We make upper-limb prostheses and sell them through limb-fitting dealers. Dealers want a powered prosthetic hand with several grips, right-handed, medium size, worked by two forearm electrodes.

1. Grips: power, three-finger, key, and pointing with a straight index finger. The fingers must close round uneven things.
2. Force: 16 N at one fingertip, 34 N on the thumb in the three-finger grip, 15 N in the key grip. A grip holds without current.
3. An unloaded finger closes fully within 1.2 s.
4. Wearers push themselves out of chairs on the folded knuckles: 880 N.
5. A finger pushed from behind gives way and returns. A finger forced open must not ruin its drive.
6. At most 210 mm from hand base to middle fingertip, 95 mm across the palm, and 520 g with the wrist coupling.
7. It plugs into our forearm socket: 36 mm bore, 9 mm deep, with a groove 37 mm across for 3 mm balls, centred 4.8 mm from the floor. Twelve teeth, 2.9 mm wide, stand on the floor. A four-pole coaxial connector in the middle carries 7.4 V, at most 5 A, and two signals.
8. The wearer turns the hand at the wrist by hand, through at least 200 degrees. It stays put against 1.5 N m. It comes off without tools, but never through ordinary turning.
9. It is worn all day, for several hundred grips, under a glove that keeps out water and dirt.
10. Dealers change a finger at the bench with hand tools, leaving the motors in place.
11. We need 800 a year. This is a premium product, and reliability comes before cost. We are precision mechanics and moulders: our mould tools have two slides at most, and a small team assembles by hand.

## Design

## Five drives, and a thumb set by hand

Pointing needs one finger straight and three closed, and uneven things stop each finger at a different place. So each finger and the thumb gets its own motor. The five weigh 123 g, nearly a quarter of the allowance. The thumb must also stand either beside the index finger or opposite the fingers. A sixth motor for that would add about 21 g, so the wearer swings the thumb by hand.

| Choice | Option | Result |
|---|---|---|
| Finger motor | in line behind its screw | needs 106 mm behind the knuckle; the little finger has 88 mm |
| | inside the first finger segment | the motor is 42 mm long, the segment 41.5 mm between pivots |
| | **under its screw, joined by spur gears** | needs 70 mm |
| Wrist release | pin against pin | at most 341 degrees in all, so release comes at most 106 degrees after the working range |
| | **a sliding dog between the pins** | release comes 225 degrees after it |

## From motor to fingertip

Each finger motor is 13 mm in diameter with a 6.25:1 head. Gears of 23 and 25 teeth, module 0.5 and 2 mm wide, turn an M4 screw with 0.7 mm lead. The screws converge to 16 to 18 mm apart at the gears, and the wheels are 13.5 mm across their tips, so they clear. At full torque a tooth bears 42 mN m / 6.25 mm = 6.7 N, about 20 MPa; teeth 3 mm wide would only add 7 g to the hand.

At the 1.54 A limit the screw gets 8.0 mN m × 6.25 × 25/23 × 0.78 = 42 mN m. With an assumed thread friction of 0.09 that gives 143 N at the nut. A link carries this to a pin 15 mm from the knuckle. A crossed rod bends the middle joint 1.13 times as far as the knuckle, so the fingers hold no wires.

With the index finger straight the link's lever is 10 mm, and the pad moves about 121 mm per radian: 143 × 10 / 121 = 12 N. At 42 degrees, where the three-finger grip closes, the estimate is 19 N.

The nut travels 20.8 mm at 22.4 mm/s, so closing takes 0.93 s. The thread's lead angle is 3.6 degrees against a friction angle of 5.9, so at that friction the screw holds the grip with the motor off; below 0.054 it would not.

## Pushed from behind, forced open

The drive pin rides in a curved slot in the first segment. A push on the back of the finger folds it along the slot, and a 5 N spring brings it back.

Forcing a finger open pulls on the locked screw. The 2.4 mm PEEK pin between nut and link is meant to go first, at about 500 N (two shear faces of 4.5 mm² at 55 MPa). The next weakest place is the coupling rod's eye, estimated at 540 N. That margin is thin, so samples of every batch of pins are broken. The thrust bearing stands 640 N.

## Standing up on the knuckles

Each knuckle mount backs onto a milled chassis pad over 9 × 5.1 mm. A quarter of 880 N gives 5 MPa there. If one axle took it all, its two hollow sections of 7.4 mm² would see 59 MPa in shear. Three webs run from the knuckles to the wrist flange. Their stress is estimated below 70 MPa, with 130 MPa in corners. The casting therefore leaves the foundry tempered to T6, with 200 MPa proof stress.

## The thumb

The thumb's motor lies inside it and drives a short screw. A brass wishbone, pinned to the bracket off the pivot, turns that thrust into tilt. The mean lever is 9.6 mm, so 213 N gives 2.0 N m, and the pad force is estimated at 16 N open and 20 N closed.

In the three-finger grip the thumb stops first and its locked screw bears the 34 N. That puts an estimated 450 N on the thrust bearing. Housing ribs in the motor mount's neck carry this thrust, so it bypasses the gearhead.

Two sprung balls hold either swing position: 30 N × 1.23 × (9 + 13.7) mm = 0.8 N m, against about 0.5 N m asked by 34 N on the pad.

## A wrist that turns but does not drop off

Four sprung balls on a 16.5 mm radius click every 15 degrees and hold about 2 N m with friction. They are spaced unevenly, so they find four deeper seats together only at +120 degrees, where a hard click ends the working range. The other end is a stop at −115. The steel index ring that they click in is 38 mm across, which leaves 0.75 mm outside its deepest seats; at 40 mm it would weigh 3 g more.

Twenty 3 mm balls lock into the socket's groove, held out at 37.0 mm by a ring behind them. At +345 degrees the dog has turned that ring by 9 degrees. The balls then sink to 35.8 mm and the hand pulls out.

## Materials and processes at 800 a year

| Pieces | Material | Process and what it asks |
|---|---|---|
| Chassis, thumb bracket | aluminium A356 | investment cast, then seats, grooves and holes machined |
| Palm shell, back cover | PC-ABS | moulded on one curved seam |
| First segments | PA6-GF30 | moulded with a slide from each end, pivots reamed |
| Finger ends, thumb housing and tip | PA6-GF30 | moulded as halves, screwed together |
| Fuse links, wishbone | brass CC754S | investment cast, holes drilled |
| Nuts, knuckle mounts, wrist plate, coupling body | aluminium 7075-T6 | turned or milled |
| Ball cage | aluminium 5052-H32 | turned, ductile enough to stake over its balls |
| Lead screws, axles, index and lock rings | stainless steel 420 | turned or laser cut, hardened |
| Guide and screw bushes, spring cover | phosphor bronze | turned, laser cut |
| Pads | silicone | pressed, root trapped between halves |

Bought parts include gearmotors, thrust bearings, dowel and roll pins, screws, balls, magnet, reed switch, membrane switch and the coaxial connector. Rubber bands at the wrist and ring finger, and a tape wrap, are also bought.

## Five amperes for five motors

Four fingers at 1.54 A and the thumb at 0.74 A would draw 6.9 A. The controller tightens two fingers at a time, which keeps the sum under 5 A. One board lies under the motors, facing the back cover. Finger motor leads stay in the palm. The thumb's flat cable has a free loop at the heel for both thumb movements.

## Building it, and changing a finger

Bushes, screws and motors go into the chassis first, each screw with a shim picked for 0.05 to 0.15 mm of end play. The palm shell follows, then the fingers, built aside. The thumb is next, then the wrist, the board and the back cover.

To change a finger, the dealer slips off the wrist band, takes off the cover (three screws), undoes one mount screw and presses out the drive pin sideways. The motor stays. The middle and ring fingers need an outer neighbour removed first.

## Check against the brief

1. Grips: met; five separate drives and two thumb positions. Both electrode signals reach the board, but the controller's program isn't in the model yet.
2. Fingertip, 16 N: missed with the finger straight (index 12 N, the longer middle finger about 10 N); the index gives about 19 N at 42 degrees. The middle finger needs 143 × 16 / 10 = 229 N at the nut, 1.6 times what it has: slower gears can give 1.2 / 0.93 = 1.29 times at most, a higher current limit the rest, but the three-finger grip must stay at 34 N, or the thumb's 640 N bearing gets 450 × 1.6 = 720 N; motor heat and the 5 A have to be worked out. The model below has neither this nor the lighter chassis and wrist plate under 6 yet; both hold up its release. Thumb, 34 N: to be tested, since the middle finger must add 15 N to the index finger's 19. Key grip, 15 N: to be tested, with only 1 N in hand when open. Holding without current: to be tested, as friction is assumed.
3. Closing time: met, 0.93 s at full battery voltage. The slower gears under 2 can bring it up to 1.2 s, with nothing left for a low battery, so it has to be timed again with them.
4. 880 N: to be tested. Wearers repeat it daily, so fatigue at the 130 MPa in the corners has to be worked out first, on the lightened chassis.
5. Folding and overload: to be tested; the pin's 500 N is close to the rod's 540 N, so the rod needs a thicker eye or the link a thinner pin.
6. Length 190 mm from the flange, 203 mm from the forearm socket, and palm 84 mm: met. Mass: missed, estimated at 556 g, 7% over, even with the narrow gears and the smaller index ring. The steel index ring and long nut guides are part of the price, but by volume the ring and the guide bushes weigh only 10 + 9 = 19 g. The 36 g too many must come out of the chassis and the wrist plate, a third of their 75 + 35 = 110 g, as far as the clicks and the 880 N allow; would the buyer take a hand that stays somewhat above 520 g?
7. Socket: met; cage and coupling body's collar 35.9 mm across and together 9.2 mm long, balls 37.0 mm and 4.8 mm from the floor, twelve 3 mm slots. The 5 A limit rests on the controller: to be tested.
8. Wrist: range met, 235 degrees; holding met at each click, 1.7 N m even without friction, but not between clicks, so the wearer's instructions say to turn the hand on until it clicks. At the −115 stop it can't, 10 degrees past the last click: that stop has to move to about −105, which leaves 225 degrees. Release without tools met, 225 degrees past the hard click.
9. All-day use: to be tested; the life of the nut threads is unknown.
10. Finger change: to be tested; the drive pin is a press fit in its link and has to come out between the fingers.
11. Tooling: met, two slides at most. Volume, 800 a year: not shown; the hours of hand assembly have to be worked out. Cost: not costed.

design.py (build123d, millimetres) builds the pieces and their assembly, and ends with product, the parts list, where each made piece names the folder of its shop programs. Its other words: bodies: what moves as one, the first standing still; joins: how the copies of a body hold; joints: a tree, each at 0 in the pose drawn; flexible: thin and springy; order: each copy with the way it comes from, and how far; show: about six seconds of the product at work; stands: false if it is held, hung or bolted down; mounted: what a wall, door or bench holds; part_of: the larger machine; in_place: wound, tied or threaded where it sits; carries: the load of its use; yearly: how many are made in a year; spec: the ratings, loads, sizes and flows of such a product; harnesses: wires and cables with their ends, holds and runs, cut to length. Part 1 of 4:

FILE: design.py
import math
from bisect import bisect
from collections import namedtuple
from functools import cache
from itertools import accumulate

from build123d import *


DRAFT = 1
PRESS = 0.02  # interference of press fits
RUN = 0.04  # play of turned running fits, off the shaft
PIN_PLAY = 0.1  # drilled holes that run on bought pins
END_PLAY = 0.1
KNURL, KNURL_LENGTH = 0.07, 1.3  # pins that sit in nylon have a raised knurl at one end; it is drawn smooth

# ---- Fingers. Each has its frame at the knuckle: x along its drive, z out of the palm.
Finger = namedtuple("Finger", "name knuckle splay flexed end_length")
END_SHORT, END_MEDIUM, END_LONG = 38, 44, 53
AT_EASE, CLOSED, KNUCKLE_RANGE = 11.5, 84, 90
FINGERS = [
    Finger("index", (93, -27, 24), -2, AT_EASE, END_MEDIUM),
    Finger("middle", (96, -6, 21), 1, CLOSED, END_LONG),
    Finger("ring", (94, 15.5, 23), 4, CLOSED, END_MEDIUM),
    Finger("little", (88, 36, 24), 8, CLOSED, END_SHORT),
]
FIRST_LENGTH = 41.5
ROD_ROOT, ROD_TIP, ROD_LENGTH = (7.3, -3.5), (5, 5.5), 40.3  # crossed four-bar, 1.13 : 1 in the mean and 1.25 : 1 at most
ROD_WIDTH, ROD_EYE, ROD_DIP = 3, 2.7, 0.4
DRIVE_PIN, SLOT_BEND, SLOT_END = (12, 8.8), (15.5, 8.4), (18.3, 6.6)
LINK_LENGTH, LINK_WIDTH, LINK_EYE = 16.5, 4, 2.3
FUSE_AT, FUSE_HOLE = (LINK_LENGTH / 2, 0.4), 3.2
SHEAR_PIN, SHEAR_PRESS = 2.4, 2 * PRESS  # the PEEK link pin shears when a finger is forced open, and spares finger and drive
SMALL_PIN, SLOT_PIN, MIDDLE_PIN, AXLE_D = 2, 2.5, 3, 4
AXLE_SEAT, AXLE_LENGTH, AXLE_THREAD, HEAD_SEAT_D = 7.6, 15.4, 2.5, 5.4
MOUNT_WIDTH, MOUNT_SLOT, MOUNT_SLOT_END = 9, 3.3, -2.8
MOUNT_BACK, TANG_END, TANG_TOP, TANG_BOTTOM, TANG_SCREW = -7, -14, -6.5, -10.2, -10.6
TANG_HOLE, TANG_THREAD, TANG_SEAT, PAD_BACK, PAD_BOTTOM, PAD_TOP = 3.2, 6, MOUNT_WIDTH + 0.06, TANG_END + 0.4, TANG_TOP - 1.2, 3.6
TANG_SCREW_D, TANG_SCREW_LENGTH = 3, 14
NUT_STOP, NUT_STOP_FRONT, NUT_STOP_TOP = -9, -5, 7.85  # a lug on the knuckle mount stops the nut when the finger is straight
MOUNT_SIDE = [(TANG_END, TANG_BOTTOM), (MOUNT_BACK, TANG_BOTTOM), (-2, -3.5, 6), (*ROD_ROOT, 2.9), (0, 0, 4), (NUT_STOP_FRONT + 1.7, 5.7, -1.7), (NUT_STOP_FRONT, NUT_STOP_TOP), (NUT_STOP, NUT_STOP_TOP),
              (NUT_STOP, 6), (MOUNT_BACK - 1.7, PAD_TOP, -1.7), (MOUNT_BACK, TANG_TOP + 5), (MOUNT_BACK - 0.3, TANG_TOP + 1.7, -1.7), (TANG_END, TANG_TOP)]
TONGUE, FORK, ROD_ROOM = 5.1, 5.3, 2.7  # half widths at the middle joint
TAPPET_Z, TAPPET_D, TAPPET_HEAD, TAPPET_STEM_D, TAPPET_LENGTH = 7.6, 3.2, 1, 2.1, 8.8  # it keeps the drive pin at the root of its slot
SPRING_D, SPRING_WIRE, SPRING_COILS, SPRING_FREE, SPRING_FITTED = 3.2, 0.45, 14.5, 18, 14.4  # 5 N as fitted
TAPPET_X = DRIVE_PIN[0] + LINK_EYE
SPRING_X = TAPPET_X + TAPPET_HEAD
# x, back, palm side, half width, fullness
FIRST_ROWS = [(-6, -5.4, 11, 8, 4.5), (9, -5, 12.7, 8, 4), (19, -5.2, 12.7, 7.8, 3), (31, -4.6, 10.1, 7.4, 3), (38, -5.3, 8, 7.5, 4), (48, -5.3, 7, 7.5, 4.5)]
FIRST_SIDE = [(0, 0, 4.2), (7.4, -3.6), (10, -7), (34, -7), (FIRST_LENGTH, 0, 4.4), (40, 14, -9.5), (29.5, 16), (8.6, 16), (7.1, 5.7, -1.5)]
TUNNEL_END, TUNNEL_FLOOR, SCOOP_Z = 30.8, -3, 7.6
TIP_LENGTH = 21  # beyond the fixed bend
PAD_KEY = 3
TINY_SCREW, TINY_SEAT = 1.4, 3.2
TINY_PILOT, TINY_CLEAR, TINY_HEAD, TINY_BOSS = 1.1, 1.5, 2.9, 4.6

# ---- Finger drives: the motor lies under its screw
SCREW_Z, MODULE, PINION_TEETH, WHEEL_TEETH, BACKLASH = 10.5, 0.5, 23, 25, 0.05
MOTOR_Z = SCREW_Z - MODULE * (PINION_TEETH + WHEEL_TEETH) / 2
SCREW_D, SCREW_LEAD, SCREW_TIP, JOURNAL_D, COLLAR_D, COLLAR = 4, 0.7, -28, 3.98, 5.8, 0.8
RELIEF_D, RELIEF = 3, 1.5
NUT_D, NUT_NOSE, NUT_TAIL, NUT_THREAD, NUT_BORE, NUT_SLOT, NUT_SLOT_END = 7, 2.7, 30, 12, 4.1, 4.3, 3
NUT_FLAT = 2.5
WALL_BACK, WALL_FRONT, POST_LENGTH, POST_R = -61, -57, 5, 6.4
GUIDE_BACK, GUIDE_LENGTH, GUIDE_BOSS_D, GUIDE_LEAD = -34, 14, 11.2, 0.2  # in a grip the link pin is within one guide length of the guide's middle
GUIDE_SEAT, SCREW_BUSH_SEAT, SCREW_BUSH_LENGTH, SCREW_BUSH_FLANGE_D, SCREW_BUSH_FLANGE = 8.5, 6, 3.3, 7.4, 0.6
BUSH_D, LINK_PIN_LENGTH = GUIDE_SEAT + 1.5 * PRESS, NUT_D - 0.4  # only its fit holds the guide bush, so it is tighter
BEARING_D, BEARING_WIDTH, BEARING_WASHER = 9, 4, 1.2  # thrust ball bearing F4-9M
THRUST_SEAT, SEAT_HALF, SEAT_RUN_OUT, SEAT_FOOT, MOTOR_SEAT_HALF, SEAT_PROUD = WALL_BACK + 0.5, 4.1, 3, SCREW_Z - 4.8, 5.6, 0.3  # the wall's milled faces
GEAR_WIDTH, GEAR_HUB, HUB_HOLE, CROSS_PIN, CROSS_PIN_LENGTH, GRUB, GRUB_LENGTH, GRUB_TOP = 2, (6.4, 5.2), 3.6, 1.5, 6, 1.6, 2, 2.8
SHIM_D, SHIM = 8, 0.3  # each drive is gauged on a slip pin, and gets the shim of 0.1 to 0.5 that leaves it 0.05 to 0.15 of end play
BEARING_BACK = THRUST_SEAT - BEARING_WIDTH
GEAR_FRONT = BEARING_BACK - SHIM
GEAR_BACK, SCREW_BACK, SCREW_COLLAR = GEAR_FRONT - GEAR_WIDTH, GEAR_FRONT - GEAR_HUB[1], WALL_FRONT + SCREW_BUSH_FLANGE + END_PLAY
MOTOR_D, MOTOR_LENGTH, MOTOR_PILOT, MOTOR_PILOT_LENGTH, MOTOR_SHAFT, MOTOR_HOLES, MOTOR_SCREW = 13, 42, 5, 1.2, 2, 5, 1.6
SHAFT_SLOT = 3  # the motor's shaft goes in by this slot, then its pilot goes back into a reamed hole

# ---- Palm
WALL = 1.6
# x, thumb side, far side, back, heel, fullness above and below, seam
PALM_ROWS = [(-3, -23, 23, 4, 51, (2, 2), 27.5), (10, -30, 31.5, 3, 53, (2.1, 2.3), 32), (21, -35, 37, 2, 54.5, (2.2, 2.6), 34), (33, -37, 40, 1, 58.5, (2.3, 2.6), 32),
             (46, -37.5, 42, 0.3, 59, (3.2, 2.35), 28.5), (60, -38, 44, 0, 59, (4, 2.2), 24.5), (80, -38, 46, 0, 59, (4.5, 2.1), 20), (96, -38, 46, 0, 59, (4.5, 2.1), 19)]
TUBE_R, TUBE_END, PALM_FRONT, SHELF, FINGER_ROOM = 9, -13.4, -4.6, 8, 8.3
FLANK_OUTER, FLANK_INNER, LITTLE_TUBE_RISE = 17, 42, 1.5
HEEL_CENTRE, HEEL_FOOT, HEEL_CREST = (-11, 1), (73.5, 24), (41, 64)  # a cone: radius, height
HEEL_BLEND = 3
THUMB_NOTCH, THUMB_NOTCH_FLOOR = [(6, -50), (28, -50), (21.6, -9.5, 2), (17, -1, 2), (10, -1, 2), (3.5, -10, 2), (3.5, -20.5, 2)], 37
SIDE_TABS = [([(30, -37.6), (45, -38.2), (45, -34), (30, -34)], 28.5, 35.5), ([(80, -38.5), (86, -38.5), (86, -35), (80, -35)], 18, 22)]  # plan, bottom, top
TAB_LIP, HEEL_HOLES = 1.4, [((27, -4), 2), ((3.6, -2), 1.2)]
SWITCH_AT, SWITCH_SIZE, SWITCH_FLOOR, SWITCH_TAIL = (58, 3), (26, 17), 0.8, -8
WEB, WEB_BOTTOM, WEB_TOP, WEB_CREST, WEB_TIP, CHASSIS_PARTING = 2.3, 16, 28, 39, 26, 20
# The three webs run between the drives from the wrist flange to the knuckles: which, thickness, upper edge as (x, z)
WEBS = [(0, 3.2, [(2, 29.5), (20.5, 29.5), (20.5, WEB_CREST - 1), (23, WEB_CREST - 1)]),
        (0, WEB, [(22, WEB_CREST - 1), (58, WEB_TOP), (74, WEB_TOP), (76, WEB_TIP), (78, WEB_TIP)]), (0, 4.4, [(77.5, WEB_TIP - 2), (84, WEB_TIP - 2)]),
        (1, WEB, [(2, 23), (11, 28, -5), (20.5, 30), (37, 30), (46.5, WEB_TOP), (64, WEB_TOP), (76, WEB_TIP - 2), (84, WEB_TIP - 2)]),
        (2, 2, [(2, WEB_CREST), (34, WEB_CREST - 4)]),
        (2, WEB, [(33.5, WEB_CREST - 4.5), (52, WEB_TOP + 1.5), (62, WEB_TOP), (71, WEB_TOP), (73, WEB_TIP), (75, WEB_TIP)]), (2, 4.4, [(74, WEB_TIP - 2), (81.5, WEB_TIP - 2)])]
FLANGE_D, FLANGE_FRONT, FLANGE_FLATS, FLANGE_BORE, ACCESS_D = 43, 5.6, (-18.4, 17.6), 10, 3
FLANGE_SIDE = [(-2, 0), (3.4, 0), (3.4, 11), (FLANGE_FRONT, 14), (FLANGE_FRONT, 42), (1.2, 45), (1.2, 55), (-2, 55)]
SOCKET_ARCH_R, SOCKET_ARCH_TOP = 30, WEB_BOTTOM + 1.3
BOSS_D, SMALL_THREAD, POST_FOOT = 5, 5, MOTOR_Z - 3.6
SHELL_SEAT, SHELL_SEAT_D, SHELL_PILOT = WEB_BOTTOM + 0.6, 6, 5.3
BOARD_Z, BOARD_T = 11, 1  # its upper face
BOARD_FRONT, BOARD_TONGUE = 66, -11
BOARD_EDGE = [(6.5, BOARD_TONGUE), (19.5, BOARD_TONGUE - 1, -1), (23, -20), (BOARD_FRONT, -20), (BOARD_FRONT, 25.5), (30, 25.5), (16, 20), (15, -1.8, -1), (6.5, -2.8)]
FINGER_SOCKETS, THUMB_SOCKET, SWITCH_SOCKET, WRIST_SOCKET, REED_SOCKET = (-14, -3.6, 9.2, 19.6), 13.4, (55, 3), (20.4, 12.4), (31.5, -16.9)
CLIP_AT, CABLE_CLIP, FLAT_CABLE = (THUMB_SOCKET, 0.65, 42), (10, 1.6, 4), (7, 0.2)
WRIST_NETS = ("OPEN", "CLOSE", "GND", "BATT")

# ---- Wrist: z runs out of the hand along the wrist's axis
WRIST_Z, WRIST_TILT, WRIST_RANGE = 28, 4, 230
PLATE_D, PLATE_RIM_D, NECK_D, HUB_D, HUB_BORE, LEAD_BORE = 50, 48, 39, 19, 14, 7.5
RIM_END, PLATE_END, NECK_END, RING_END, COLLAR_END, CLIP_SEAT, WRIST_END = 2.6, 5, 9.6, 12.8, 15, 19.7, 22
RIM_NOTCHES, RIM_NOTCH_D, RIM_NOTCH_R, RIM_NOTCH_DEPTH, PLATE_SPIGOT = 10, 5, 24.5, 2.3, 2
COUPLING_START = NECK_END + END_PLAY
RING_D, RING_BORE, CAGE_D, CAGE_LEAD, CLIP_ROOM_D = 38, 27.5, 35.9, 0.8, 27  # cage and collar enter the 36 mm bore of a quick-disconnect wrist socket
BALLS, BALL_D, BALL_Z, BALL_BORE, BALL_MOUTH, BALL_LIP, STAKE_RING, STAKE = 20, 3, 17.2, 3.1, 2.5, 0.6, (3.3, 4.1), 0.35
# The lock ring's lands hold the balls out in the socket's groove, 37 across; turned by LOCK_TURN, its reliefs let them sink to 35.8
LOCK_D, LOCK_BORE, LOCK_T, LOCK_DROP, LOCK_RELIEF_R, LOCK_TURN = 31, 19.4, 2, 0.6, 3, 180 / BALLS
CAGE_BORE, COUPLING_END, CAGE_STEP = LOCK_D + 0.2, BALL_Z - LOCK_T / 2 - END_PLAY, BALL_Z + LOCK_T / 2 + END_PLAY
# A hard click at GUARD_AT ends the working range. Only at RELEASE_AT, nearly a full turn, has the hand's stop pin brought the dog round and pushed the lock ring
GUARD_AT, RELEASE_AT = 120, 345
DOG_SPAN, DOG_T, DOG_SPIGOT, DOG_PLAY = 90, 3, 21.4, 0.15  # the dog slides between the coupling body's spigot and the index ring
LOCK_SPRING_D, LOCK_WIRE, LOCK_COILS, LOCK_FREE, LOCK_FITTED = 2.4, 0.4, 9, 8.4, 7.5
LOCK_SPRING_ANGLE = 103  # from the radius; the spring's seat lies midway between the running bore and the cage's pilot
DOWELS, DOWEL_LENGTH = 4, 6  # they tie the cage to the coupling body through the lock ring; the first is longer, and stops the dog
CROWN_SLOTS, CROWN_SLOT, CROWN_R, CROWN_DEPTH = 12, 3, 14.8, 2  # the socket's teeth stand in these and take the wrist's torque
CLIP_GROOVE_D, CLIP_GROOVE, CLIP_T = 18, 1.3, 1.2  # DIN 471, 19 mm
BOLT_R, BOLT_ANGLES = 13, (60, 180, 300)
POCKET_D, POCKET_R, POCKET_DEPTH, POCKET_ANGLES = 7, 13.8, 7.6, (27, 148, 213, 245)  # they lighten the wrist plate from the hand's side
RING_MARK, RING_MARK_DEPTH, RING_MARK_ANGLE = 1, 0.7, 250
INDEX_R, INDEX_STEP, INDEX_ANGLES = 16.5, 15, (90, 120, 270, 345)  # spaced unevenly, so that the four balls find the four deep seats only at GUARD_AT
INDEX_HOLE_D, INDEX_MOUTH, GUARD_HOLE_D, GUARD_MOUTH = 2.3, 2.6, 3.3, 3.5  # countersunk seats: a click holds 2 N m, the hard one 3.3
RING_PIN, RING_PIN_LENGTH, RING_PIN_ANGLES = 1.5, 4, (60, 165, 300)  # roll pins under three seats take the index ring's torque, and fit one way only
STOP_R, STOP_GROOVE, STOP_LENGTH, STOP_PROUD, STOP_PASS = 12, 2.5, 8, 1.5, 0.3  # the hand's stop pin passes under the coupling's pins
DETENT_BALL, DETENT_BORE = 4, 4.1
DETENT_SPRING_D, DETENT_WIRE, DETENT_COILS, DETENT_FREE, DETENT_FITTED = 3.9, 0.7, 5, 8.6, 6.6  # 30 N on a seated ball

# ---- Thumb. Its frame is at the base pivot: x along it, y toward the palm, z along the pivot.
SWING_AT, SWING_RANGE, SWING_SHAFT = (-19, 18.5), 68, 4  # opposed, the pad stands between index and middle finger
SWING_GAP, SWING_ROOM, SWING_PINS, REAR_LUG_X, FRONT_LUG_X = (8.6, 20.5), 17.4, (6, 18), (4.3, 9), (18.6, 23.2)  # both pins: start, length
SWING_BOSS_R, SWING_STOP_R, SWING_STOP_ANGLE, SWING_GROOVE = 8.3, 7.5, 35, 3
# Two balls in the bracket's tail drop into a hardened plate and hold 0.8 N m; 34 N on the pad asks 0.5
DETENT_RADII, TAIL_ANGLE, TAIL_R, DETENT_HOLE_D, DETENT_PLATE, PLATE_PLAY = (9, 13.7), -12, 3.3, 3.1, 1, 0.03
DETENT_MOUTH, DETENT_LIP = 3.8, 0.3  # balls and springs go in from the front, and this lip keeps them in the bracket
RAMP_EDGE, RAMP_ANGLE = 0.3, 30  # the plate's upper edge is a ramp, which presses the balls back as the thumb goes in
SPRING_COVER_T, SPRING_COVER_BORE, TAIL_SCREWS, TAIL_SCREW_R = 1.5, 4.3, [(11.7, 1), (4.4, -3.8)], 3
SUNK_SCREW_D, SUNK_SCREW_LENGTH, SUNK_HEAD_D, SUNK_CLEAR, SUNK_MOUTH, SUNK_THREAD = 2, 6, 4.5, 2.2, 4.7, 5.5  # ISO 10642 M2, just under the surface
# The magnet's pole faces the reed's lower end, so that its field runs along the blades: 2.9 mT with the thumb lateral, 0.3 opposed
MAGNET_R, MAGNET_ANGLE, MAGNET_SIZE, MAGNET_SEAT = 12, -32, (3, 3), (3.1, 3.1)
REED_D, REED_LENGTH, REED_AT, REED_LEAD_WAY = 2.7, 10, (23.5, -8.5, 40), 2
THUMB_AT, THUMB_RISE, THUMB_RANGE = (14, -39, 28), 3, 35
THUMB_WALL, THUMB_AXIS = 1.6, -1
# x, outer side, palm side, half height, fullness
THUMB_ROWS = [(-6, -6, 6, 12, 4), (8, -8.5, 9, 12, 3.6), (21, -11.5, 12, 11.6, 3), (34, -12, 12.5, 11, 2.6), (50, -11.5, 12, 10.3, 2.6), (66, -9.8, 11.7, 9.2, 2.9), (82, -7, 9, 8.4, 3.5)]
THUMB_KNUCKLE, THUMB_TIP_ANGLE, THUMB_FORK_START = (75.5, -2), 48, 67.8
THUMB_TIP_ROWS = [(1, -5.5, 9, 7.5, 3), (9, -6.5, 9.5, 8.2, 2.7), (19, -6.5, 9, 8.2, 2.4), (33, -5.5, 6, 7, 2.3)]
THUMB_TIP_SCREWS, THUMB_SCREWS = [(10, -2.4), (26, -1.6)], [(33, -8.8), (10.5, 6.4)]
GILL_FLOOR, THUMB_FLUTE, THUMB_FLUTE_DEPTH = 5.2, [(33.6, -5.2, 1.2), (33.6, 2, 1.2)], 0.5
GILLS = [((38.3, -5.8), (39.6, -12), 1.7, GILL_FLOOR), ((43.2, -5.6), (44.9, -12), 1.6, GILL_FLOOR), ((47.8, -5.5), (49.5, -12), 1.5, GILL_FLOOR),
         ((52.1, -5.3), (53.8, -12), 1.4, 5.8), ((56, -5.1), (57.7, -12), 1.2, 6.5)]  # ends, radius, floor
BLOCK_HALF, ROOT_FORK, WINDOW_END, PIVOT_SEAT = 7.8, 8.1, 28.5, 11
PIVOT_HEAD_D, PIVOT_HEAD, PIVOT_D, PIVOT_THREAD, PIVOT_THREAD_LENGTH, PIVOT_KEY = 9.5, 1.7, 5, 3, 6, 2.5
PIVOT_FLAT_D, PIVOT_RIM, PIVOT_DOME, PIVOT_SOCKET, PIVOT_RELIEF_D, PIVOT_RELIEF = 3.6, 0.7, 10, 2, 2.3, 1.3
WISH_ROOT, WISH_NOSE, WISH_EYE, WISH_HALF, WISH_FORK, WISH_NOSE_HALF = (-1.5, -9.5), (19.5, -6), 2.8, 7.6, 4.9, 2.1
TONGUE_HALF, BRACKET_PARTING, TONGUE_NOTCH, TONGUE_NUB = WISH_FORK - 0.25, -4.9, (1.6, 2.6), 2.8
BUTT_FRONT, BUTT_Y, RIB_BACK, RIB_HALF, LOBE_BACK, LOBE_SWEEP = -4.8, (-12.3, 9), -10.8, 3.2, -8.7, 6  # the butt has a round rib between two lobes
TIP_LINK_ROOT, TIP_LINK_END, TIP_LINK_T = (19.5, 6.4), (71.5, 7.3), 1.5
CROSSHEAD, CROSSHEAD_Y, CROSSHEAD_HALF, BARREL_D, BARREL_LENGTH = 5, (-7.7, 9.4), 4, 7.6, 10
KEY_WIDTH, KEY_TIP, KEY_BLEND, GUIDE_RIB, GUIDE_RIB_EDGE, GUIDE_RIB_X = 3, 7.8, 1.6, 2, 5.5, (8.5, 28)  # the nut's keys slide between ribs, which take the links' side load
THUMB_MOUNT_X, THUMB_MOUNT_D, THUMB_MOUNT_HEAD, THUMB_NECK_D, THUMB_NECK_FLAT = 28.7, 12, 7.5, 9.6, 4
THUMB_NECK, NECK_PLAY = 1.7, 0.15  # the housing's rib stands in the mount's neck, between its head and its rim, and takes the thrust both ways
THUMB_MOTOR_X, THUMB_MOTOR_LENGTH, THUMB_NOSE_D, THUMB_NOSE, THUMB_SHAFT = 38.7, 30, 6, 3, 11.8
NOSE_FLAT, NOSE_GRUB = 2.7, THUMB_MOUNT_HEAD + THUMB_NECK / 2  # a grub screw in the mount bears on a flat of the motor's pilot, which sets the angle of its cable
GLAND_D, GLAND_PITCH, GLAND_LENGTH, GLAND_BORE, GLAND_THREAD, GLAND_HOLE_D, GLAND_HOLE_R = 10, 0.5, 1.8, 5.5, 2.7, 1, 3.7
THUMB_FLANGE_D, THUMB_FLANGE, THUMB_COLLAR, THUMB_JOURNAL, THUMB_GRUB, THUMB_SHAFT_BORE, THUMB_SCREW_LENGTH = 7.8, 0.8, 4.5, 3.8, 7.5, 8.4, 27
COLLAR_ROOM, COLLAR_CHAMFER = (6.4, 3.1), 0.7
THUMB_BEARING_X = THUMB_MOUNT_X + GLAND_LENGTH + END_PLAY + THUMB_FLANGE

WRIST = Pos(0, 0, WRIST_Z) * Rot(0, -WRIST_TILT, 0)
WRIST_FACE = WRIST * Location(Plane((0, 0, 0), (0, 1, 0), (-1, 0, 0)))
ALONG_X, ALONG_Y = Location(Plane.YZ), Location(Plane.XZ)
SWING = WRIST * Pos(0, *SWING_AT) * ALONG_X
THUMB = WRIST * Pos(THUMB_AT) * Rot(0, -THUMB_RISE, 0)
THUMB_TIP = THUMB * Pos(THUMB_KNUCKLE) * Rot(0, 0, THUMB_TIP_ANGLE)
FLIP = Rot(180, 0, 0)
ON_FLOOR, HANGING = (Align.CENTER, Align.CENTER, Align.MIN), (Align.CENTER, Align.CENTER, Align.MAX)
Moulding = namedtuple("Moulding", "outer hollows windows")  # the core forms the hollows, the cavity the windows


# ======== Outlines and lofted bodies
def polar(r, angle):
    return r * math.cos(math.radians(angle)), r * math.sin(math.radians(angle))


def bearing_of(a, b):
    return math.degrees(math.atan2(b[1] - a[1], b[0] - a[0]))


def turned(point, angle):
    return polar(math.hypot(*point), bearing_of((0, 0), point) + angle)


def outline(corners, inset=0.0):
    """A face like a belt drawn anticlockwise round sharp corners (x, y) and rounds (x, y, radius; negative for a hollow)."""
    rounds = [(Vector(c[:2]), c[2] if len(c) > 2 else 0) for c in corners]
    normals = [bearing_of(tuple(a), tuple(b)) - math.degrees(math.acos((r - s) / (b - a).length)) for (a, r), (b, s) in zip(rounds, rounds[1:] + rounds[:1])]
    spots = []
    for (centre, r), before, after in zip(rounds, normals[-1:] + normals, normals):
        if r:
            sweep = (after - before) % math.copysign(360, r)
            spots.append([centre + Vector(polar(r - inset, before + sweep * k / 2)) for k in range(3)])
        else:
            m, n = Vector(polar(1, before)), Vector(polar(1, after))
            spots.append([centre - (m + n) * (inset / (1 + m.dot(n)))])
    edges = []
    for here, following in zip(spots, spots[1:] + spots[:1]):
        edges += [Edge.make_three_point_arc(*here)] if len(here) == 3 else []
        edges.append(Edge.make_line(here[-1], following[0]))
    return Face(Wire(edges))


def drafted(corners, start, end, draft=DRAFT, at=Plane.XY, inset=0.0):
    """A prism of that outline at start, which narrows by draft toward end (or widens, if draft is negative)."""
    lean = abs(end - start) * math.tan(math.radians(draft))
    return Solid.make_loft([at.offset(z) * outline(corners, inset + k).outer_wire() for z, k in ((start, 0), (end, lean))], ruled=True)


def drafted_both(corners, half, at=Plane.XY):
    lean = half * math.tan(math.radians(DRAFT))
    return Solid.make_loft([at.offset(z) * outline(corners, k).outer_wire() for z, k in ((-half, lean), (0, 0), (half, lean))], ruled=True)


def prism(corners, start, end, at=Plane.XY, inset=0.0):
    return Solid.extrude(at.offset(start) * outline(corners, inset), at.z_dir * (end - start))


def peg(centre, d, start, end, draft=0.0, at=Plane.XY):
    """A round pin of diameter d at start, which narrows by draft toward end."""
    length = abs(end - start)
    place = Plane(at.from_local_coords((*centre, start)), at.x_dir, at.z_dir * (end - start))
    return Solid.make_cone(d / 2, d / 2 - length * math.tan(math.radians(draft)), length, place) if draft else Solid.make_cylinder(d / 2, length, place)


def drilled(centre, d, start, end, at=Plane.XY):
    """A blind hole with the drill's point beyond end."""
    point = Plane(at.from_local_coords((*centre, end)), at.x_dir, at.z_dir * (end - start))
    return peg(centre, d, start, end, at=at).fuse(Solid.make_cone(d / 2, 0, 0.3 * d, point))


def oblong(x0, x1, y0, y1, r=0):
    return [(x0 + r, y0 + r, r), (x1 - r, y0 + r, r), (x1 - r, y1 - r, r), (x0 + r, y1 - r, r)]


def joined(first, *others):
    return Part() + [first, *others]


def symmetric(rows):
    return [(x, a, b, -half, half, n, 0) for x, a, b, half, n in rows]


def section(x, y0, y1, z0, z1, n, mid, slope, side):
    """The outline across X at x: y0 to y1 wide at height mid, z0 to z1 high. n: 2 an ellipse, 3 full, 6 nearly square; (above, below) if they differ. Both halves lean in from mid by slope, the draft."""
    y, half, edges = (y0 + y1) / 2, (y1 - y0) / 2, []
    for high, power in zip((z1 - mid, z0 - mid), n if isinstance(n, tuple) else (n, n)):
        if abs(high) < 1e-6:
            edges.append(Edge.make_line((x, y1, mid), (x, y0, mid)))
            continue
        lean = min(slope * abs(high), 0.6 * half)
        turns = [k * math.pi / 400 for k in range(401)]
        rise = [abs(math.sin(t)) ** (2 / power) if 0 < k < 400 else 0 for k, t in enumerate(turns)]
        fine = [Vector(x, y + (half - lean * r) * math.copysign(abs(math.cos(t)) ** (2 / power), math.cos(t)), mid + high * r) for t, r in zip(turns, rise)]
        run = [0, *accumulate((b - a).length for a, b in zip(fine, fine[1:]))]
        spots = [(bisect(run, s := run[-1] * k / 12) - 1, s) for k in range(1, 12)]
        points = [fine[0], *(fine[i] + (fine[i + 1] - fine[i]) * ((s - run[i]) / (run[i + 1] - run[i])) for i, s in spots), fine[-1]]
        ways = [Vector(0, -lean, way * high).normalized() * (run[-1] / 12) for way in (1, -1)]
        edges.append(Edge.make_spline(points, ways, parameters=list(range(13)), scale=False))
    return Wire([edges[side < 0], Edge.make_line((x, y0, mid), (x, y1, mid))] if side else edges)


def rounded(s, depth, how):
    """Rows that close the end s over depth: a "dome", a barrel about "y" or "z" (which narrows at its tip, for draft), or "flat" with an edge of that radius."""
    x, y0, y1, z0, z1, n, mid = s
    y, out = (y0 + y1) / 2, []
    for f in (0.12, 0.2, 0.3, 0.4, 0.5, 0.6, 0.7, 0.8, 0.87, 0.93, 0.97, 0.99, 1):
        fy, fz = {"dome": (f, f), "y": (1, f), "z": (f, 1 - (1 - f) ** 4 * 1.3), "flat": (1, 1)}[how]
        edge = abs(depth) * (1 - f) * (how == "flat")
        out.append((x + depth * (1 - math.sqrt(1 - f * f)), y + (y0 - y) * fy + edge, y + (y1 - y) * fy - edge, mid + (z0 - mid) * fz + edge, mid + (z1 - mid) * fz - edge, n, mid))
    return out


def even(rows):
    """Rows at even steps, on curves that pass through the given ones and never overshoot them: a loft through uneven sections bulges."""
    flat = [(*r[:5], *(r[5] if isinstance(r[5], tuple) else (r[5], r[5])), r[6]) for r in rows]
    steps = [math.hypot(b[0] - a[0], max(abs(v - u) for u, v in zip(a[1:5], b[1:5]))) for a, b in zip(flat, flat[1:])]
    rates = [[(v - u) / h for u, v in zip(a, b)] for a, b, h in zip(flat, flat[1:], steps)]
    slopes = [rates[0], *([2 * p * q / (p + q) if p * q > 0 else 0 for p, q in zip(a, b)] for a, b in zip(rates, rates[1:])), rates[-1]]
    out, count = [], 26
    for i in range(count):
        s, k = i * sum(steps) / (count - 1), 0
        while k < len(steps) - 1 and s > steps[k]:
            s, k = s - steps[k], k + 1
        t, h = s / steps[k], steps[k]
        r = [(1 + 2 * t) * (1 - t) ** 2 * a + t * (1 - t) ** 2 * h * p + t * t * (3 - 2 * t) * b + t * t * (t - 1) * h * q for a, b, p, q in zip(flat[k], flat[k + 1], slopes[k], slopes[k + 1])]
        out.append((*r[:5], (r[5], r[6]), r[7]))
    return out


def laid(rows, wall, start, end, past):
    rows = [(*r[:5], r[5] if len(r) > 5 else 2.5, r[6] if len(r) > 6 else (r[3] + r[4]) / 2) for r in rows]
    if wall:
        slope = lambda k, i: (rows[min(k + 1, len(rows) - 1)][i] - rows[max(k - 1, 0)][i]) / (rows[min(k + 1, len(rows) - 1)][0] - rows[max(k - 1, 0)][0])
        rows = [(r[0], *(r[i] + wall * math.hypot(1, slope(k, i)) * (1 if i % 2 else -1) for i in range(1, 5)), *r[5:]) for k, r in enumerate(rows)]
    for way, how in ((1, start), (-1, end)):
        first, rest = (rows[0], rows[1:]) if way > 0 else (rows[-1], rows[-2::-1])
        first = (first[0] + way * (wall if how else -past * bool(wall)), *first[1:])
        rows = ((rounded(first, way * max(how[0] - wall, 1), how[1]) if how else [first]) + rest)[::way]
    return even(rows)


def body(rows, wall=0.0, start=None, end=None, side=0, past=1.0, draft=1.5, at=Plane.XY):
    """A smooth solid along X through rows (x, y0, y1, z0, z1, n, mid); n and mid may be left off; mid = z0 (a flat bottom) is for solid bodies with square or dome ends only.
    start, end: (depth, "dome", "y", "z" or "flat") closes that end inside the first or last x, round or with an edge radius, and the next row lies further in than depth; None cuts it square and leaves it open.
    With wall: the room inside, which runs past an open end. side: 1 or -1 gives only what lies above or below mid; a room then reaches 1 past it, so that a half shell is the one less the other. at: where X, Y and Z lie."""
    rows = [(*r[:6], r[6] - side * bool(wall)) for r in laid(rows, wall, start, end, past)]
    near = [(rows[max(k - 1, 0)], rows[min(k + 1, len(rows) - 1)]) for k in range(len(rows))]
    steep = [min(math.hypot(1, max(abs(b[1] - a[1]), abs(b[2] - a[2])) / (b[0] - a[0])), 4) for a, b in near]
    return Solid.make_loft([at * section(*r, math.tan(math.radians(draft)) * s, side) for r, s in zip(rows, steep)])


# ======== Finger linkage
def finger_frame(f):
    return Pos(f.knuckle) * Rot(0, 0, f.splay)


def swung(f, point, angle):
    """A frame at (x, z) of that finger, turned toward the palm by angle."""
    return finger_frame(f) * Pos(point[0], 0, point[1]) * Rot(0, -angle, 0)


def on_drive(f, x, z=SCREW_Z, y=0):
    return finger_frame(f) * Pos(x, y, z) * ALONG_X


def end_angle(flexed):
    """Where the rod holds the end segment at that knuckle angle."""
    middle, lever = polar(FIRST_LENGTH, flexed), math.hypot(*ROD_TIP)
    span = math.dist(ROD_ROOT, middle)
    spread = math.degrees(math.acos((ROD_LENGTH**2 - span**2 - lever**2) / (2 * span * lever)))
    return bearing_of(ROD_ROOT, middle) + spread - bearing_of((0, 0), ROD_TIP)


def nut_x(flexed):
    x, z = turned(DRIVE_PIN, flexed)
    return x - math.sqrt(LINK_LENGTH**2 - (z - SCREW_Z) ** 2)


def first_frame(f):
    return swung(f, (0, 0), f.flexed)


def end_frame(f):
    return swung(f, polar(FIRST_LENGTH, f.flexed), end_angle(f.flexed))


def rod_frame(f):
    tip = Vector(polar(FIRST_LENGTH, f.flexed)) + Vector(turned(ROD_TIP, end_angle(f.flexed)))
    return swung(f, ROD_ROOT, bearing_of(ROD_ROOT, tuple(tip)))


def link_frame(f):
    root = (nut_x(f.flexed), SCREW_Z)
    return swung(f, root, bearing_of(root, turned(DRIVE_PIN, f.flexed)))


def across(frame, point, length):
    """The place of a pin of that length, centred across a finger."""
    return frame * ALONG_Y * Pos(*point, -length / 2)


# ======== Finger pieces
def make_knuckle_mount():
    with BuildPart() as mount:
        with BuildSketch():
            add(outline(MOUNT_SIDE))
        extrude(amount=MOUNT_WIDTH / 2, both=True)
        with Locations((MOUNT_SLOT_END, 0)):
            Box(20, 30, MOUNT_SLOT, align=(Align.MIN, Align.CENTER, Align.CENTER), mode=Mode.SUBTRACT)
        Hole(AXLE_D / 2)
        with Locations(ROD_ROOT):
            Hole((SMALL_PIN - PRESS) / 2)
        with Locations(Pos(TANG_SCREW, TANG_TOP) * ALONG_Y):
            Hole(TANG_HOLE / 2)
    return mount.part


def first_segment_cores(reach=20):
    """The rooms inside the first segment: one drawn out toward the knuckle, one toward the middle joint."""
    rear = dict(end=-reach, draft=-0.6, at=Plane.YZ)
    front = dict(end=FIRST_LENGTH + reach, draft=-0.6, at=Plane.YZ)
    tunnel = drafted(oblong(-4.2, 4.2, TUNNEL_FLOOR, 5.3, 1.5), TUNNEL_END + 0.5, 11, -0.6, Plane.YZ)
    link_room = drafted(oblong(-4.05, 4.05, 0, 10.6, 3), 21, 11, -0.6, Plane.YZ)
    spring_bore = peg((0, TAPPET_Z), TAPPET_D + 0.2, SPRING_X + SPRING_FITTED, 20, -0.5, Plane.YZ)
    knuckle_fork = drafted([(-4.65, -8), (4.65, -8), (2.55, 9.1, 2), (-2.55, 9.1, 2)], 12, **rear)
    link_notch = drafted(oblong(-2.4, 2.4, 5, 15), 17, **rear)
    rod_notch = drafted(oblong(-1.8, 1.8, -7, 0), 22, **rear)
    lobe_room = drafted([(-FORK + 1.5, TUNNEL_FLOOR + 1.4, 1.5), (FORK - 1.5, TUNNEL_FLOOR + 1.4, 1.5), (FORK, 17), (-FORK, 17)], TUNNEL_END, **front)
    middle_fork = drafted(oblong(-FORK - 0.1, FORK + 0.1, -8, 17.5), 35.5, **front)
    brow = drafted(oblong(-8, 8, SCOOP_Z, 20), TUNNEL_END - 1, TUNNEL_END + FORK, 1, Plane.YZ) - peg((TUNNEL_END + FORK, 0), 2 * FORK + 0.4, 0, 25)  # it rounds the opening on the palm side
    return joined(tunnel, link_room, spring_bore, knuckle_fork, link_notch, rod_notch), joined(lobe_room - brow, middle_fork)


@cache
def first_segment_outer():
    with BuildPart() as segment:
        add(body(symmetric(FIRST_ROWS), at=Plane.XZ))
        add(drafted_both(FIRST_SIDE, 9, Plane.XZ), mode=Mode.INTERSECT)
        with BuildSketch(Plane.XZ):  # the finger folds along this slot when pushed from behind
            SlotArc(Edge.make_three_point_arc(DRIVE_PIN, SLOT_BEND, SLOT_END), SLOT_PIN + 0.2)
        extrude(amount=9, both=True, mode=Mode.SUBTRACT)
        add([peg((0, 0), HEAD_SEAT_D, side * AXLE_SEAT, side * 9, -5, Plane.XZ) for side in (1, -1)], mode=Mode.SUBTRACT)
    return segment.part


def make_first_segment():
    with BuildPart() as segment:
        add(first_segment_outer())
        for core in first_segment_cores():
            add(core, mode=Mode.SUBTRACT)
        with Locations(Plane.XZ):
            Hole(AXLE_D / 2)
            with Locations((FIRST_LENGTH, 0)):
                Hole((MIDDLE_PIN - PRESS) / 2)
    return segment.part


def end_skin(length, side=0, wall=0.0):
    bend = length - TIP_LENGTH
    rows = [(1, -5.1, 5, 6.9, 3), (9, -5, 5.5, 7, 2.8), (bend - 4, -4.7, 7.2, 7, 2.6), (bend, -4.4, 6.4, 6.6, 2.6),
            (bend + 4, -2.6, 9.6, 6.7, 2.5), (bend + 9, 0, 11.7, 6.6, 2.4), (length, 3.2, 12.8, 6, 2.3)]
    return body(symmetric(rows), wall, end=(5.5, "dome"), side=side, at=Plane.XZ)


def end_screws(length):
    bend = length - TIP_LENGTH
    return [(12.4, -1.6), (bend + 3.4, 1), (bend + 16.3, 6.7)]


def pad_seat(length):
    """The pad's place on the fingertip, and its dovetail root, which the halves trap."""
    bend = length - TIP_LENGTH
    seat = [(bend + 2.6, 7.6, 2), (length + 3, 11), (length + 3, 17), (bend - 0.5, 17)]
    root = [(bend + 7.4, 4.7, 0.7), (bend + 12.6, 6.5, 0.7), (bend + 10, 10), (bend + 8, 9.4)]
    return seat, root


def screw_holes(spots, headed, at, seat=TINY_SEAT):
    """Holes for the screws that join two halves: (those formed from the seam, those formed from outside)."""
    if headed:
        return [peg(s, TINY_CLEAR, -1, seat + 0.5, at=at) for s in spots], [peg(s, TINY_HEAD, seat, 14, -DRAFT, at) for s in spots]
    return [peg(s, TINY_PILOT, -1, 4.2, at=at) for s in spots], []


@cache
def end_half(length, headed):
    """The half of an end segment that lies toward the thumb; the half with the screw heads is mirrored from it."""
    bend, at = length - TIP_LENGTH, Plane.XZ
    screws = end_screws(length)
    seat, root = pad_seat(length)
    cheek = drafted([(-8, -8), (3.4, -8), (5.5, 0.8), (*ROD_TIP, 4.6), (9.6, 14), (-8, 14)], TONGUE, 9, -DRAFT, at)
    ear = drafted([(0, 0, 4.6), (6, -1, 2.5), (*ROD_TIP, 3.9)], 0, TONGUE + 0.5, at=at)
    outer = joined(end_skin(length, 1), ear) - cheek
    rod_room = drafted([(-8, -8), (3, -8), (3, -3), (9.2, -3), (9.2, 14), (-8, 14)], -1, ROD_ROOM, at=at)
    pocket = drafted([(9, -0.8, 1.6), (bend, -1.2, 1.6), (bend + 2, 2.6, 1.6), (9, 2.2, 1.6)], -1, 4.2, 6, at)
    pocket = pocket.cut(*(peg(s, TINY_BOSS, -2, 6, -DRAFT, at) for s in screws[:2]))
    holes, wells = screw_holes(screws, headed, at)
    hollows = joined(rod_room, pocket, drafted(root, -1, PAD_KEY, at=at), *holes)
    nail = drafted([(bend + 8, -6), (length + 3, -6), (length + 3, 7.8), (bend + 7, -1.5, 1)], 0, 9, -DRAFT, at)
    return Moulding(outer, hollows, [drafted(seat, 0, 9, -DRAFT, at), nail, *wells])


def end_segment_half(length, headed):
    form = end_half(length, headed)
    with BuildPart() as half:
        add(form.outer)
        add(form.hollows, mode=Mode.SUBTRACT)
        add(form.windows, mode=Mode.SUBTRACT)
        with Locations(Plane.XZ):
            Hole((MIDDLE_PIN + PIN_PLAY) / 2)
            with Locations(ROD_TIP):
                Hole((SMALL_PIN - PRESS) / 2)
        if headed:
            mirror(about=Plane.XZ, mode=Mode.REPLACE)
    return half.part


def make_short_end():
    return end_segment_half(END_SHORT, False)


def make_short_end_cap():
    return end_segment_half(END_SHORT, True)


def make_medium_end():
    return end_segment_half(END_MEDIUM, False)


def make_medium_end_cap():
    return end_segment_half(END_MEDIUM, True)


def make_long_end():
    return end_segment_half(END_LONG, False)


def make_long_end_cap():
    return end_segment_half(END_LONG, True)


def make_finger_pad():
    seat, root = pad_seat(END_MEDIUM)
    with BuildPart() as pad:
        add(end_skin(END_MEDIUM))
        add(prism(seat, -9, 9, Plane.XZ), mode=Mode.INTERSECT)
        add(prism(root, -PAD_KEY, PAD_KEY, Plane.XZ, 0.05))
    return pad.part


def coupling_rod_moulding():
    blend = ROD_WIDTH / 2 + 6
    with BuildPart() as rod:
        add(drafted_both([(0, 0, ROD_EYE), (5, -blend, -6), (ROD_LENGTH - 11, 20 - ROD_WIDTH / 2 - ROD_DIP, 20), (ROD_LENGTH - 5, -blend, -6), (ROD_LENGTH, 0, ROD_EYE),
                          (ROD_LENGTH - 8, blend - ROD_DIP, -6), (5, blend, -6)], ROD_WIDTH / 2))
        add([peg((ROD_LENGTH, 0), 2 * ROD_EYE - 0.6, 0, side * (ROD_ROOM - 0.2), DRAFT) for side in (1, -1)])
    return rod.part


def make_coupling_rod():
    with BuildPart() as rod:
        add(coupling_rod_moulding())
        with Locations((0, 0), (ROD_LENGTH, 0)):
            Hole((SMALL_PIN + PIN_PLAY) / 2)
    return rod.part


def fuse_link_casting():
    waist = LINK_LENGTH / 4
    with BuildPart() as link:
        with BuildSketch():
            add(outline([(0, 0, LINK_EYE), (waist, -3.3, -2), (*FUSE_AT, LINK_EYE), (3 * waist, -3.3, -2), (LINK_LENGTH, 0, LINK_EYE),
                         (3 * waist, 3.7, -2), (*FUSE_AT, LINK_EYE), (waist, 3.7, -2)]))
            with Locations(FUSE_AT):
                Circle(FUSE_HOLE / 2 - 0.5, mode=Mode.SUBTRACT)
        extrude(amount=LINK_WIDTH / 2, both=True)
    return link.part


def make_fuse_link():
    with BuildPart() as link:
        add(fuse_link_casting())
        Hole((SHEAR_PIN + PIN_PLAY) / 2)
        with Locations((LINK_LENGTH, 0)):
            Hole((SLOT_PIN - PRESS) / 2)
        with Locations(FUSE_AT):
            Hole(FUSE_HOLE / 2)
    return link.part


TAPPET_SIDE = [(TAPPET_STEM_D - 0.6, TAPPET_LENGTH), (TAPPET_STEM_D, TAPPET_LENGTH - 0.3), (TAPPET_STEM_D, TAPPET_HEAD), (TAPPET_D, TAPPET_HEAD)]


def make_tappet():
    """Its stem guides the return spring."""
    return revolved([(0, TAPPET_LENGTH), *TAPPET_SIDE, (TAPPET_D, 0.1), (TAPPET_D - 0.2, 0), (0, 0)])


def coil(d, wire, fitted):
    with BuildPart() as spring:
        Cylinder(d / 2, fitted, align=ON_FLOOR)
        Hole(d / 2 - wire)
    return spring.part


def make_return_spring():
    return coil(SPRING_D, SPRING_WIRE, SPRING_FITTED)


# ======== Finger drive pieces; round ones lie along z
def revolved(profile):
    """A turned piece from its half section, as (diameter, z)."""
    with BuildPart() as piece:
        with BuildSketch(Plane.XZ):
            with BuildLine():
                Polyline([(d / 2, z) for d, z in profile], close=True)
            make_face()
        revolve(axis=Axis.Z)
    return piece.part


def sleeve(d, length, bore=0, edge=0.2):
    with BuildPart() as piece:
        Cylinder(d / 2, length, align=ON_FLOOR)
        chamfer(piece.edges().filter_by(GeomType.CIRCLE), edge)
        if bore:
            Hole(bore / 2)
    return piece.part


def make_axle():
    return sleeve(AXLE_D - RUN, AXLE_LENGTH, AXLE_THREAD, 0.3)


def make_link_pin():
    return sleeve(SHEAR_PIN + SHEAR_PRESS, LINK_PIN_LENGTH)


def make_guide_bush():
    with BuildPart() as bush:
        Cylinder(BUSH_D / 2, GUIDE_LENGTH, align=ON_FLOOR)
        Hole(NUT_D / 2)
        chamfer(bush.edges().filter_by(GeomType.CIRCLE), GUIDE_LEAD)
    return bush.part


SCREW_BUSH_SIDE = [(SCREW_BUSH_SEAT - 0.6, -SCREW_BUSH_LENGTH), (SCREW_BUSH_SEAT + PRESS, 0.3 - SCREW_BUSH_LENGTH), (SCREW_BUSH_SEAT + PRESS, 0), (SCREW_BUSH_FLANGE_D, 0)]
NUT_FLAT_END = nut_x(0) - NUT_STOP


def make_screw_bush():
    """It carries the lead screw, and its flange takes the thrust of opening."""
    return revolved([(SCREW_D, -SCREW_BUSH_LENGTH), *SCREW_BUSH_SIDE, (SCREW_BUSH_FLANGE_D, SCREW_BUSH_FLANGE), (SCREW_D, SCREW_BUSH_FLANGE)])


def make_finger_nut():
    """Its origin is the link pin."""
    with BuildPart() as nut:
        with Locations((0, 0, -NUT_TAIL)):
            add(sleeve(NUT_D - 2 * RUN, NUT_TAIL + NUT_NOSE, SCREW_D, 0.3))
        with Locations((0, 0, NUT_NOSE)):
            Hole(NUT_BORE / 2, NUT_NOSE + NUT_TAIL - NUT_THREAD)
            Box(NUT_SLOT, NUT_D, NUT_NOSE + NUT_SLOT_END, align=HANGING, mode=Mode.SUBTRACT)
        with Locations((0, -NUT_FLAT, -NUT_FLAT_END)):  # the end of this flat meets the knuckle mount's lug
            Box(NUT_D, NUT_D, NUT_NOSE + NUT_FLAT_END, align=(Align.CENTER, Align.MAX, Align.MIN), mode=Mode.SUBTRACT)
        with Locations(Plane.YZ):
            Hole(SHEAR_PIN / 2)
    return nut.part

def threaded_end(relief, tip):
    """Relief and thread of a lead screw."""
    return [(RELIEF_D, relief), (RELIEF_D, relief + RELIEF), (SCREW_D, relief + RELIEF), (SCREW_D, tip - 0.5), (SCREW_D - 1, tip), (0, tip)]


def journal(length):
    return [(JOURNAL_D - 0.6, 0), (JOURNAL_D, 0.3), (JOURNAL_D, length)]


JOURNAL = SCREW_COLLAR - SCREW_BACK


def make_lead_screw():
    with BuildPart() as screw:
        add(revolved([(0, 0), *journal(JOURNAL), (COLLAR_D, JOURNAL), (COLLAR_D, JOURNAL + COLLAR), *threaded_end(JOURNAL + COLLAR, SCREW_TIP - SCREW_BACK)]))
        with Locations(Pos(0, 0, GEAR_HUB[1] - HUB_HOLE) * ALONG_Y):
            Hole(CROSS_PIN / 2)
    return screw.part


def gear(teeth, bore):
    """An involute spur gear with a tooth on +x, and its hub."""
    pitch = MODULE * teeth / 2
    base, root, tip = pitch * math.cos(math.radians(20)), pitch - 1.25 * MODULE, pitch + MODULE
    involute = lambda r: math.degrees(math.tan(a := math.acos(base / r)) - a)
    half = lambda r: 90 / teeth - math.degrees(BACKLASH / 2 / pitch) + involute(pitch) - involute(max(r, base))
    with BuildPart() as wheel:
        with BuildSketch():
            with BuildLine():
                for centre in (360 * k / teeth for k in range(teeth)):
                    for side in (-1, 1):
                        flank = [polar(r, centre + side * half(r)) for r in (root, base, pitch, tip)]
                        Line(flank[:2])
                        ThreePointArc(flank[1:])
                    Line(polar(tip, centre - half(tip)), polar(tip, centre + half(tip)))
                    Line(polar(root, centre + half(root)), polar(root, centre + 360 / teeth - half(root)))
            make_face()
        extrude(amount=GEAR_WIDTH)
        Cylinder(GEAR_HUB[0] / 2, GEAR_HUB[1], align=ON_FLOOR)
        Hole(bore / 2)
    return wheel.part


def make_screw_wheel():
    with BuildPart() as wheel:
        add(gear(WHEEL_TEETH, SCREW_D))
        with Locations(Pos(0, 0, HUB_HOLE) * ALONG_X):
            Hole(CROSS_PIN / 2)
    return wheel.part


def make_motor_pinion():
    with BuildPart() as pinion:
        add(gear(PINION_TEETH, MOTOR_SHAFT))
        with Locations(Pos(0, 0, HUB_HOLE) * ALONG_X):
            Cylinder(GRUB / 2, GEAR_HUB[0], align=ON_FLOOR, mode=Mode.SUBTRACT)
    return pinion.part


# ======== Palm
def plan_point(f, x, y=0):
    return tuple((finger_frame(f) * Pos(x, y)).position)[:2]


def knuckle_line(x, ends=25):
    """The line across the palm that lies at x in each finger's frame."""
    return [plan_point(f, x, y) for f in FINGERS for y in (-ends if f is FINGERS[0] else -FINGER_ROOM, ends if f is FINGERS[-1] else FINGER_ROOM)]


def behind(x):
    return [(-20, -55), *knuckle_line(x), (-20, 62)]


SWING_STOP = polar(SWING_STOP_R, SWING_STOP_ANGLE)
LUG_ROUNDS = [(*SWING_STOP, 2.9), (0, 0, 4.2)]


def on_web(k, x):
    """The point at x on the chassis web between fingers k and k + 1."""
    return x, sum(f.knuckle[1] + (x - f.knuckle[0]) * math.tan(math.radians(f.splay)) for f in FINGERS[k:k + 2]) / 2


SHELL_SCREWS = [on_web(0, 70), on_web(2, 67), on_web(1, 50)]
BOARD_SCREWS = [on_web(1, 20), on_web(0, 55), on_web(2, 53)]
COVER_SCREWS = [on_web(0, 77.5), on_web(2, 74), on_web(1, 10.5)]


def forearm_side():
    return prism(oblong(-90, 90, -90, 90), -0.05, 60, Plane(WRIST_FACE))


def palm_relief(inset):
    """What the palm's face is sculpted down to: four drive tubes, the heel, and the shelf behind the knuckles."""
    foot = lambda flank: TUBE_R / math.cos(math.radians(flank)) + 25 * math.tan(math.radians(flank))
    tubes = [prism([(-foot(FLANK_OUTER if f is FINGERS[0] else FLANK_INNER), SCREW_Z - 25), (foot(FLANK_OUTER if f is FINGERS[-1] else FLANK_INNER), SCREW_Z - 25), (0, SCREW_Z + LITTLE_TUBE_RISE * (f is FINGERS[-1]), TUBE_R)],
                   -85, 0, Plane(on_drive(f, 0, 0)), inset) for f in FINGERS]
    steps = [(f.knuckle[1] + y, f.knuckle[2] + SHELF) for f in reversed(FINGERS) for y in (25 if f is FINGERS[-1] else FINGER_ROOM, -25 if f is FINGERS[0] else -FINGER_ROOM)]
    rear = knuckle_line(TUBE_END - 5)
    shelf = prism([(steps[-1][0], 12), (steps[0][0], 12), *steps], -10, 110, Plane.YZ, inset) & drafted([*knuckle_line(PALM_FRONT), rear[-1], rear[-2], rear[1], rear[0]], 15, 45, inset=inset)
    heel = Solid.make_cone(HEEL_FOOT[0] - 1.35 * inset, HEEL_CREST[0] - 1.35 * inset, HEEL_CREST[1] - HEEL_FOOT[1], Plane((*HEEL_CENTRE, HEEL_FOOT[1]), (-1, 0, 0), (0, 0, 1)))
    return joined(joined(*tubes) & drafted(behind(TUBE_END + 0.2), 12, 50, inset=inset), shelf, heel)


def side_tabs(play=0.0):
    """The shell's tabs that lap into the cover on the thumb side; with play, their notches."""
    return [drafted(plan, bottom - play, top, -DRAFT if play else 3, inset=-play) for plan, bottom, top in SIDE_TABS]


def sculpted(skin, inset):
    """That skin cut down to the relief, with the crest of the heel blended."""
    with BuildPart() as palm:
        add(skin & palm_relief(inset))
        fillet(palm.faces().filter_by(GeomType.CONE).edges().sort_by(SortBy.LENGTH)[-1], HEEL_BLEND - inset)
    return palm.part


@cache
def palm_shell_form():
    skin = body(PALM_ROWS, side=1)
    outer = joined(sculpted(skin, 0), *side_tabs()) - forearm_side()
    room = sculpted(body(PALM_ROWS, WALL, side=1), WALL)
    bosses = [peg(s, BOSS_D - 0.4, WEB_TOP, 44, -DRAFT) for s in SHELL_SCREWS]
    x, y, z = CLIP_AT
    bosses.append(drafted(oblong(x - 5, x + 5, y + CABLE_CLIP[1] / 2 + 0.04, y + 2.1), z - 2, 56, -0.6))  # rib for the cable clip
    pilots = [peg(s, 1.7, WEB_TOP - 1, WEB_TOP + SHELL_PILOT) for s in SHELL_SCREWS]
    arches = [prism([(-5.3, -12), (5.3, -12), (0, SCREW_Z + 0.8, 4.8)], TUBE_END - 4, PALM_FRONT + 2, Plane(on_drive(f, 0, 0))) for f in FINGERS]
    behind_tabs = [drafted([(a[0] - 1, a[1] + TAB_LIP), (b[0] + 1, b[1] + TAB_LIP), (b[0] + 1, -30), (a[0] - 1, -30)], bottom - 1, top - 1.5) - skin for (a, b, *_), bottom, top in SIDE_TABS]
    hollows = joined(room - bosses, *behind_tabs, *pilots, *arches)
    return Moulding(outer, hollows, [drafted(THUMB_NOTCH, THUMB_NOTCH_FLOOR, 64, -DRAFT), *(peg(centre, d, 47, 64, -DRAFT) for centre, d in HEEL_HOLES)])


def make_palm_shell():
    form = palm_shell_form()
    with BuildPart() as shell:
        add(form.outer)
        add(form.hollows, mode=Mode.SUBTRACT)
        add(form.windows, mode=Mode.SUBTRACT)
    return shell.part


def switch_outline():
    (x, y), (length, width) = SWITCH_AT, SWITCH_SIZE
    return [(x - (length - width) / 2, y, width / 2), (x + (length - width) / 2, y, width / 2)]


@cache
def back_cover_form():
    outer = (body(PALM_ROWS, side=-1) & drafted(behind(PALM_FRONT + 0.8), 36, -2, 3)) - forearm_side()
    room = (body(PALM_ROWS, WALL, side=-1) & drafted(behind(PALM_FRONT + 0.8), 36, SWITCH_FLOOR + 1.3, 3, inset=WALL)) - forearm_side()
    bosses = [peg(s, 6.6, WEB_BOTTOM, -1, -DRAFT) for s in COVER_SCREWS]
    notches = [prism([(-4.8, TANG_BOTTOM - 0.3), (4.8, TANG_BOTTOM - 0.3), (5.2, 4), (-5.2, 4)], PALM_FRONT - 4, PALM_FRONT + 2, Plane(on_drive(f, 0, 0))) for f in FINGERS]
    holes = [peg(s, 2.2, WEB_BOTTOM + 1, WEB_BOTTOM - 2) for s in COVER_SCREWS]
    wells = [peg(s, 4.2, WEB_BOTTOM - 1.5, -2, -DRAFT) for s in COVER_SCREWS]
    switch_seat = joined(drafted(switch_outline(), SWITCH_FLOOR, -2, -5, inset=-0.2), peg((SWITCH_AT[0] + SWITCH_TAIL, SWITCH_AT[1]), 4.5, 3, 0, -DRAFT))
    return Moulding(outer, joined(room - bosses, *side_tabs(0.2), *notches, *holes), [*wells, switch_seat])


def make_back_cover():
    form = back_cover_form()
    with BuildPart() as cover:
        add(form.outer)
        add(form.hollows, mode=Mode.SUBTRACT)
        add(form.windows, mode=Mode.SUBTRACT)
    return cover.part


def motor_bays():
    """The room for each motor under its nut guide."""
    r = MOTOR_D / 2 + 0.25
    return [prism([(-30 if f is FINGERS[0] else -r, -16), (30 if f is FINGERS[-1] else r, -16), (0, MOTOR_Z, r)], GUIDE_BACK - 1, GUIDE_BACK + GUIDE_LENGTH + 1, Plane(on_drive(f, 0, 0))) for f in FINGERS]


def post_outline(f):
    foot = POST_FOOT
    near = [(-5, foot + 2, 2)] if f is FINGERS[0] else [(-9, 5), (-9, foot)]
    far = [(5, foot + 2, 2)] if f is FINGERS[-1] else [(9, foot), (9, 5)]
    return [*near, *far, (0, SCREW_Z, POST_R)]


def web(k, thickness, edge):
    (x0, y0), (x1, y1) = on_web(k, 0), on_web(k, 90)
    strip = prism([(x0, y0 - thickness / 2), (x1, y1 - thickness / 2), (x1, y1 + thickness / 2), (x0, y0 + thickness / 2)], 0, 60)
    return strip & prism([(edge[0][0], WEB_BOTTOM), (edge[-1][0], WEB_BOTTOM), *edge[::-1]], -50, 50, Plane.XZ)


def lug_head(along):
    """The rounds of a thumb lug about the stop pin and the swing shaft, as (y, z, radius)."""
    return [(*tuple((SWING * Pos(*centre, along)).position)[1:], r) for *centre, r in LUG_ROUNDS]


REAR_LUG = [(-18, 28.5), (-15.2, 28.5), (-5.8, 44.2, 3), *lug_head(SWING_GAP[0]), (-20.5, 32)]
FRONT_LUG = [(-17.6, 27), (2.3, 27), (2.3, 30), *lug_head(SWING_GAP[1]), (-17.6, 37)]
WALL_SEAT = [(2 - MOTOR_SEAT_HALF, POST_FOOT + 2, 2), (MOTOR_SEAT_HALF - 2, POST_FOOT + 2, 2), (MOTOR_SEAT_HALF, MOTOR_Z + 3), (SEAT_HALF, SEAT_FOOT - 1), (0, SCREW_Z, SEAT_HALF),
             (-SEAT_HALF, SEAT_FOOT - 1), (-MOTOR_SEAT_HALF, MOTOR_Z + 3)]
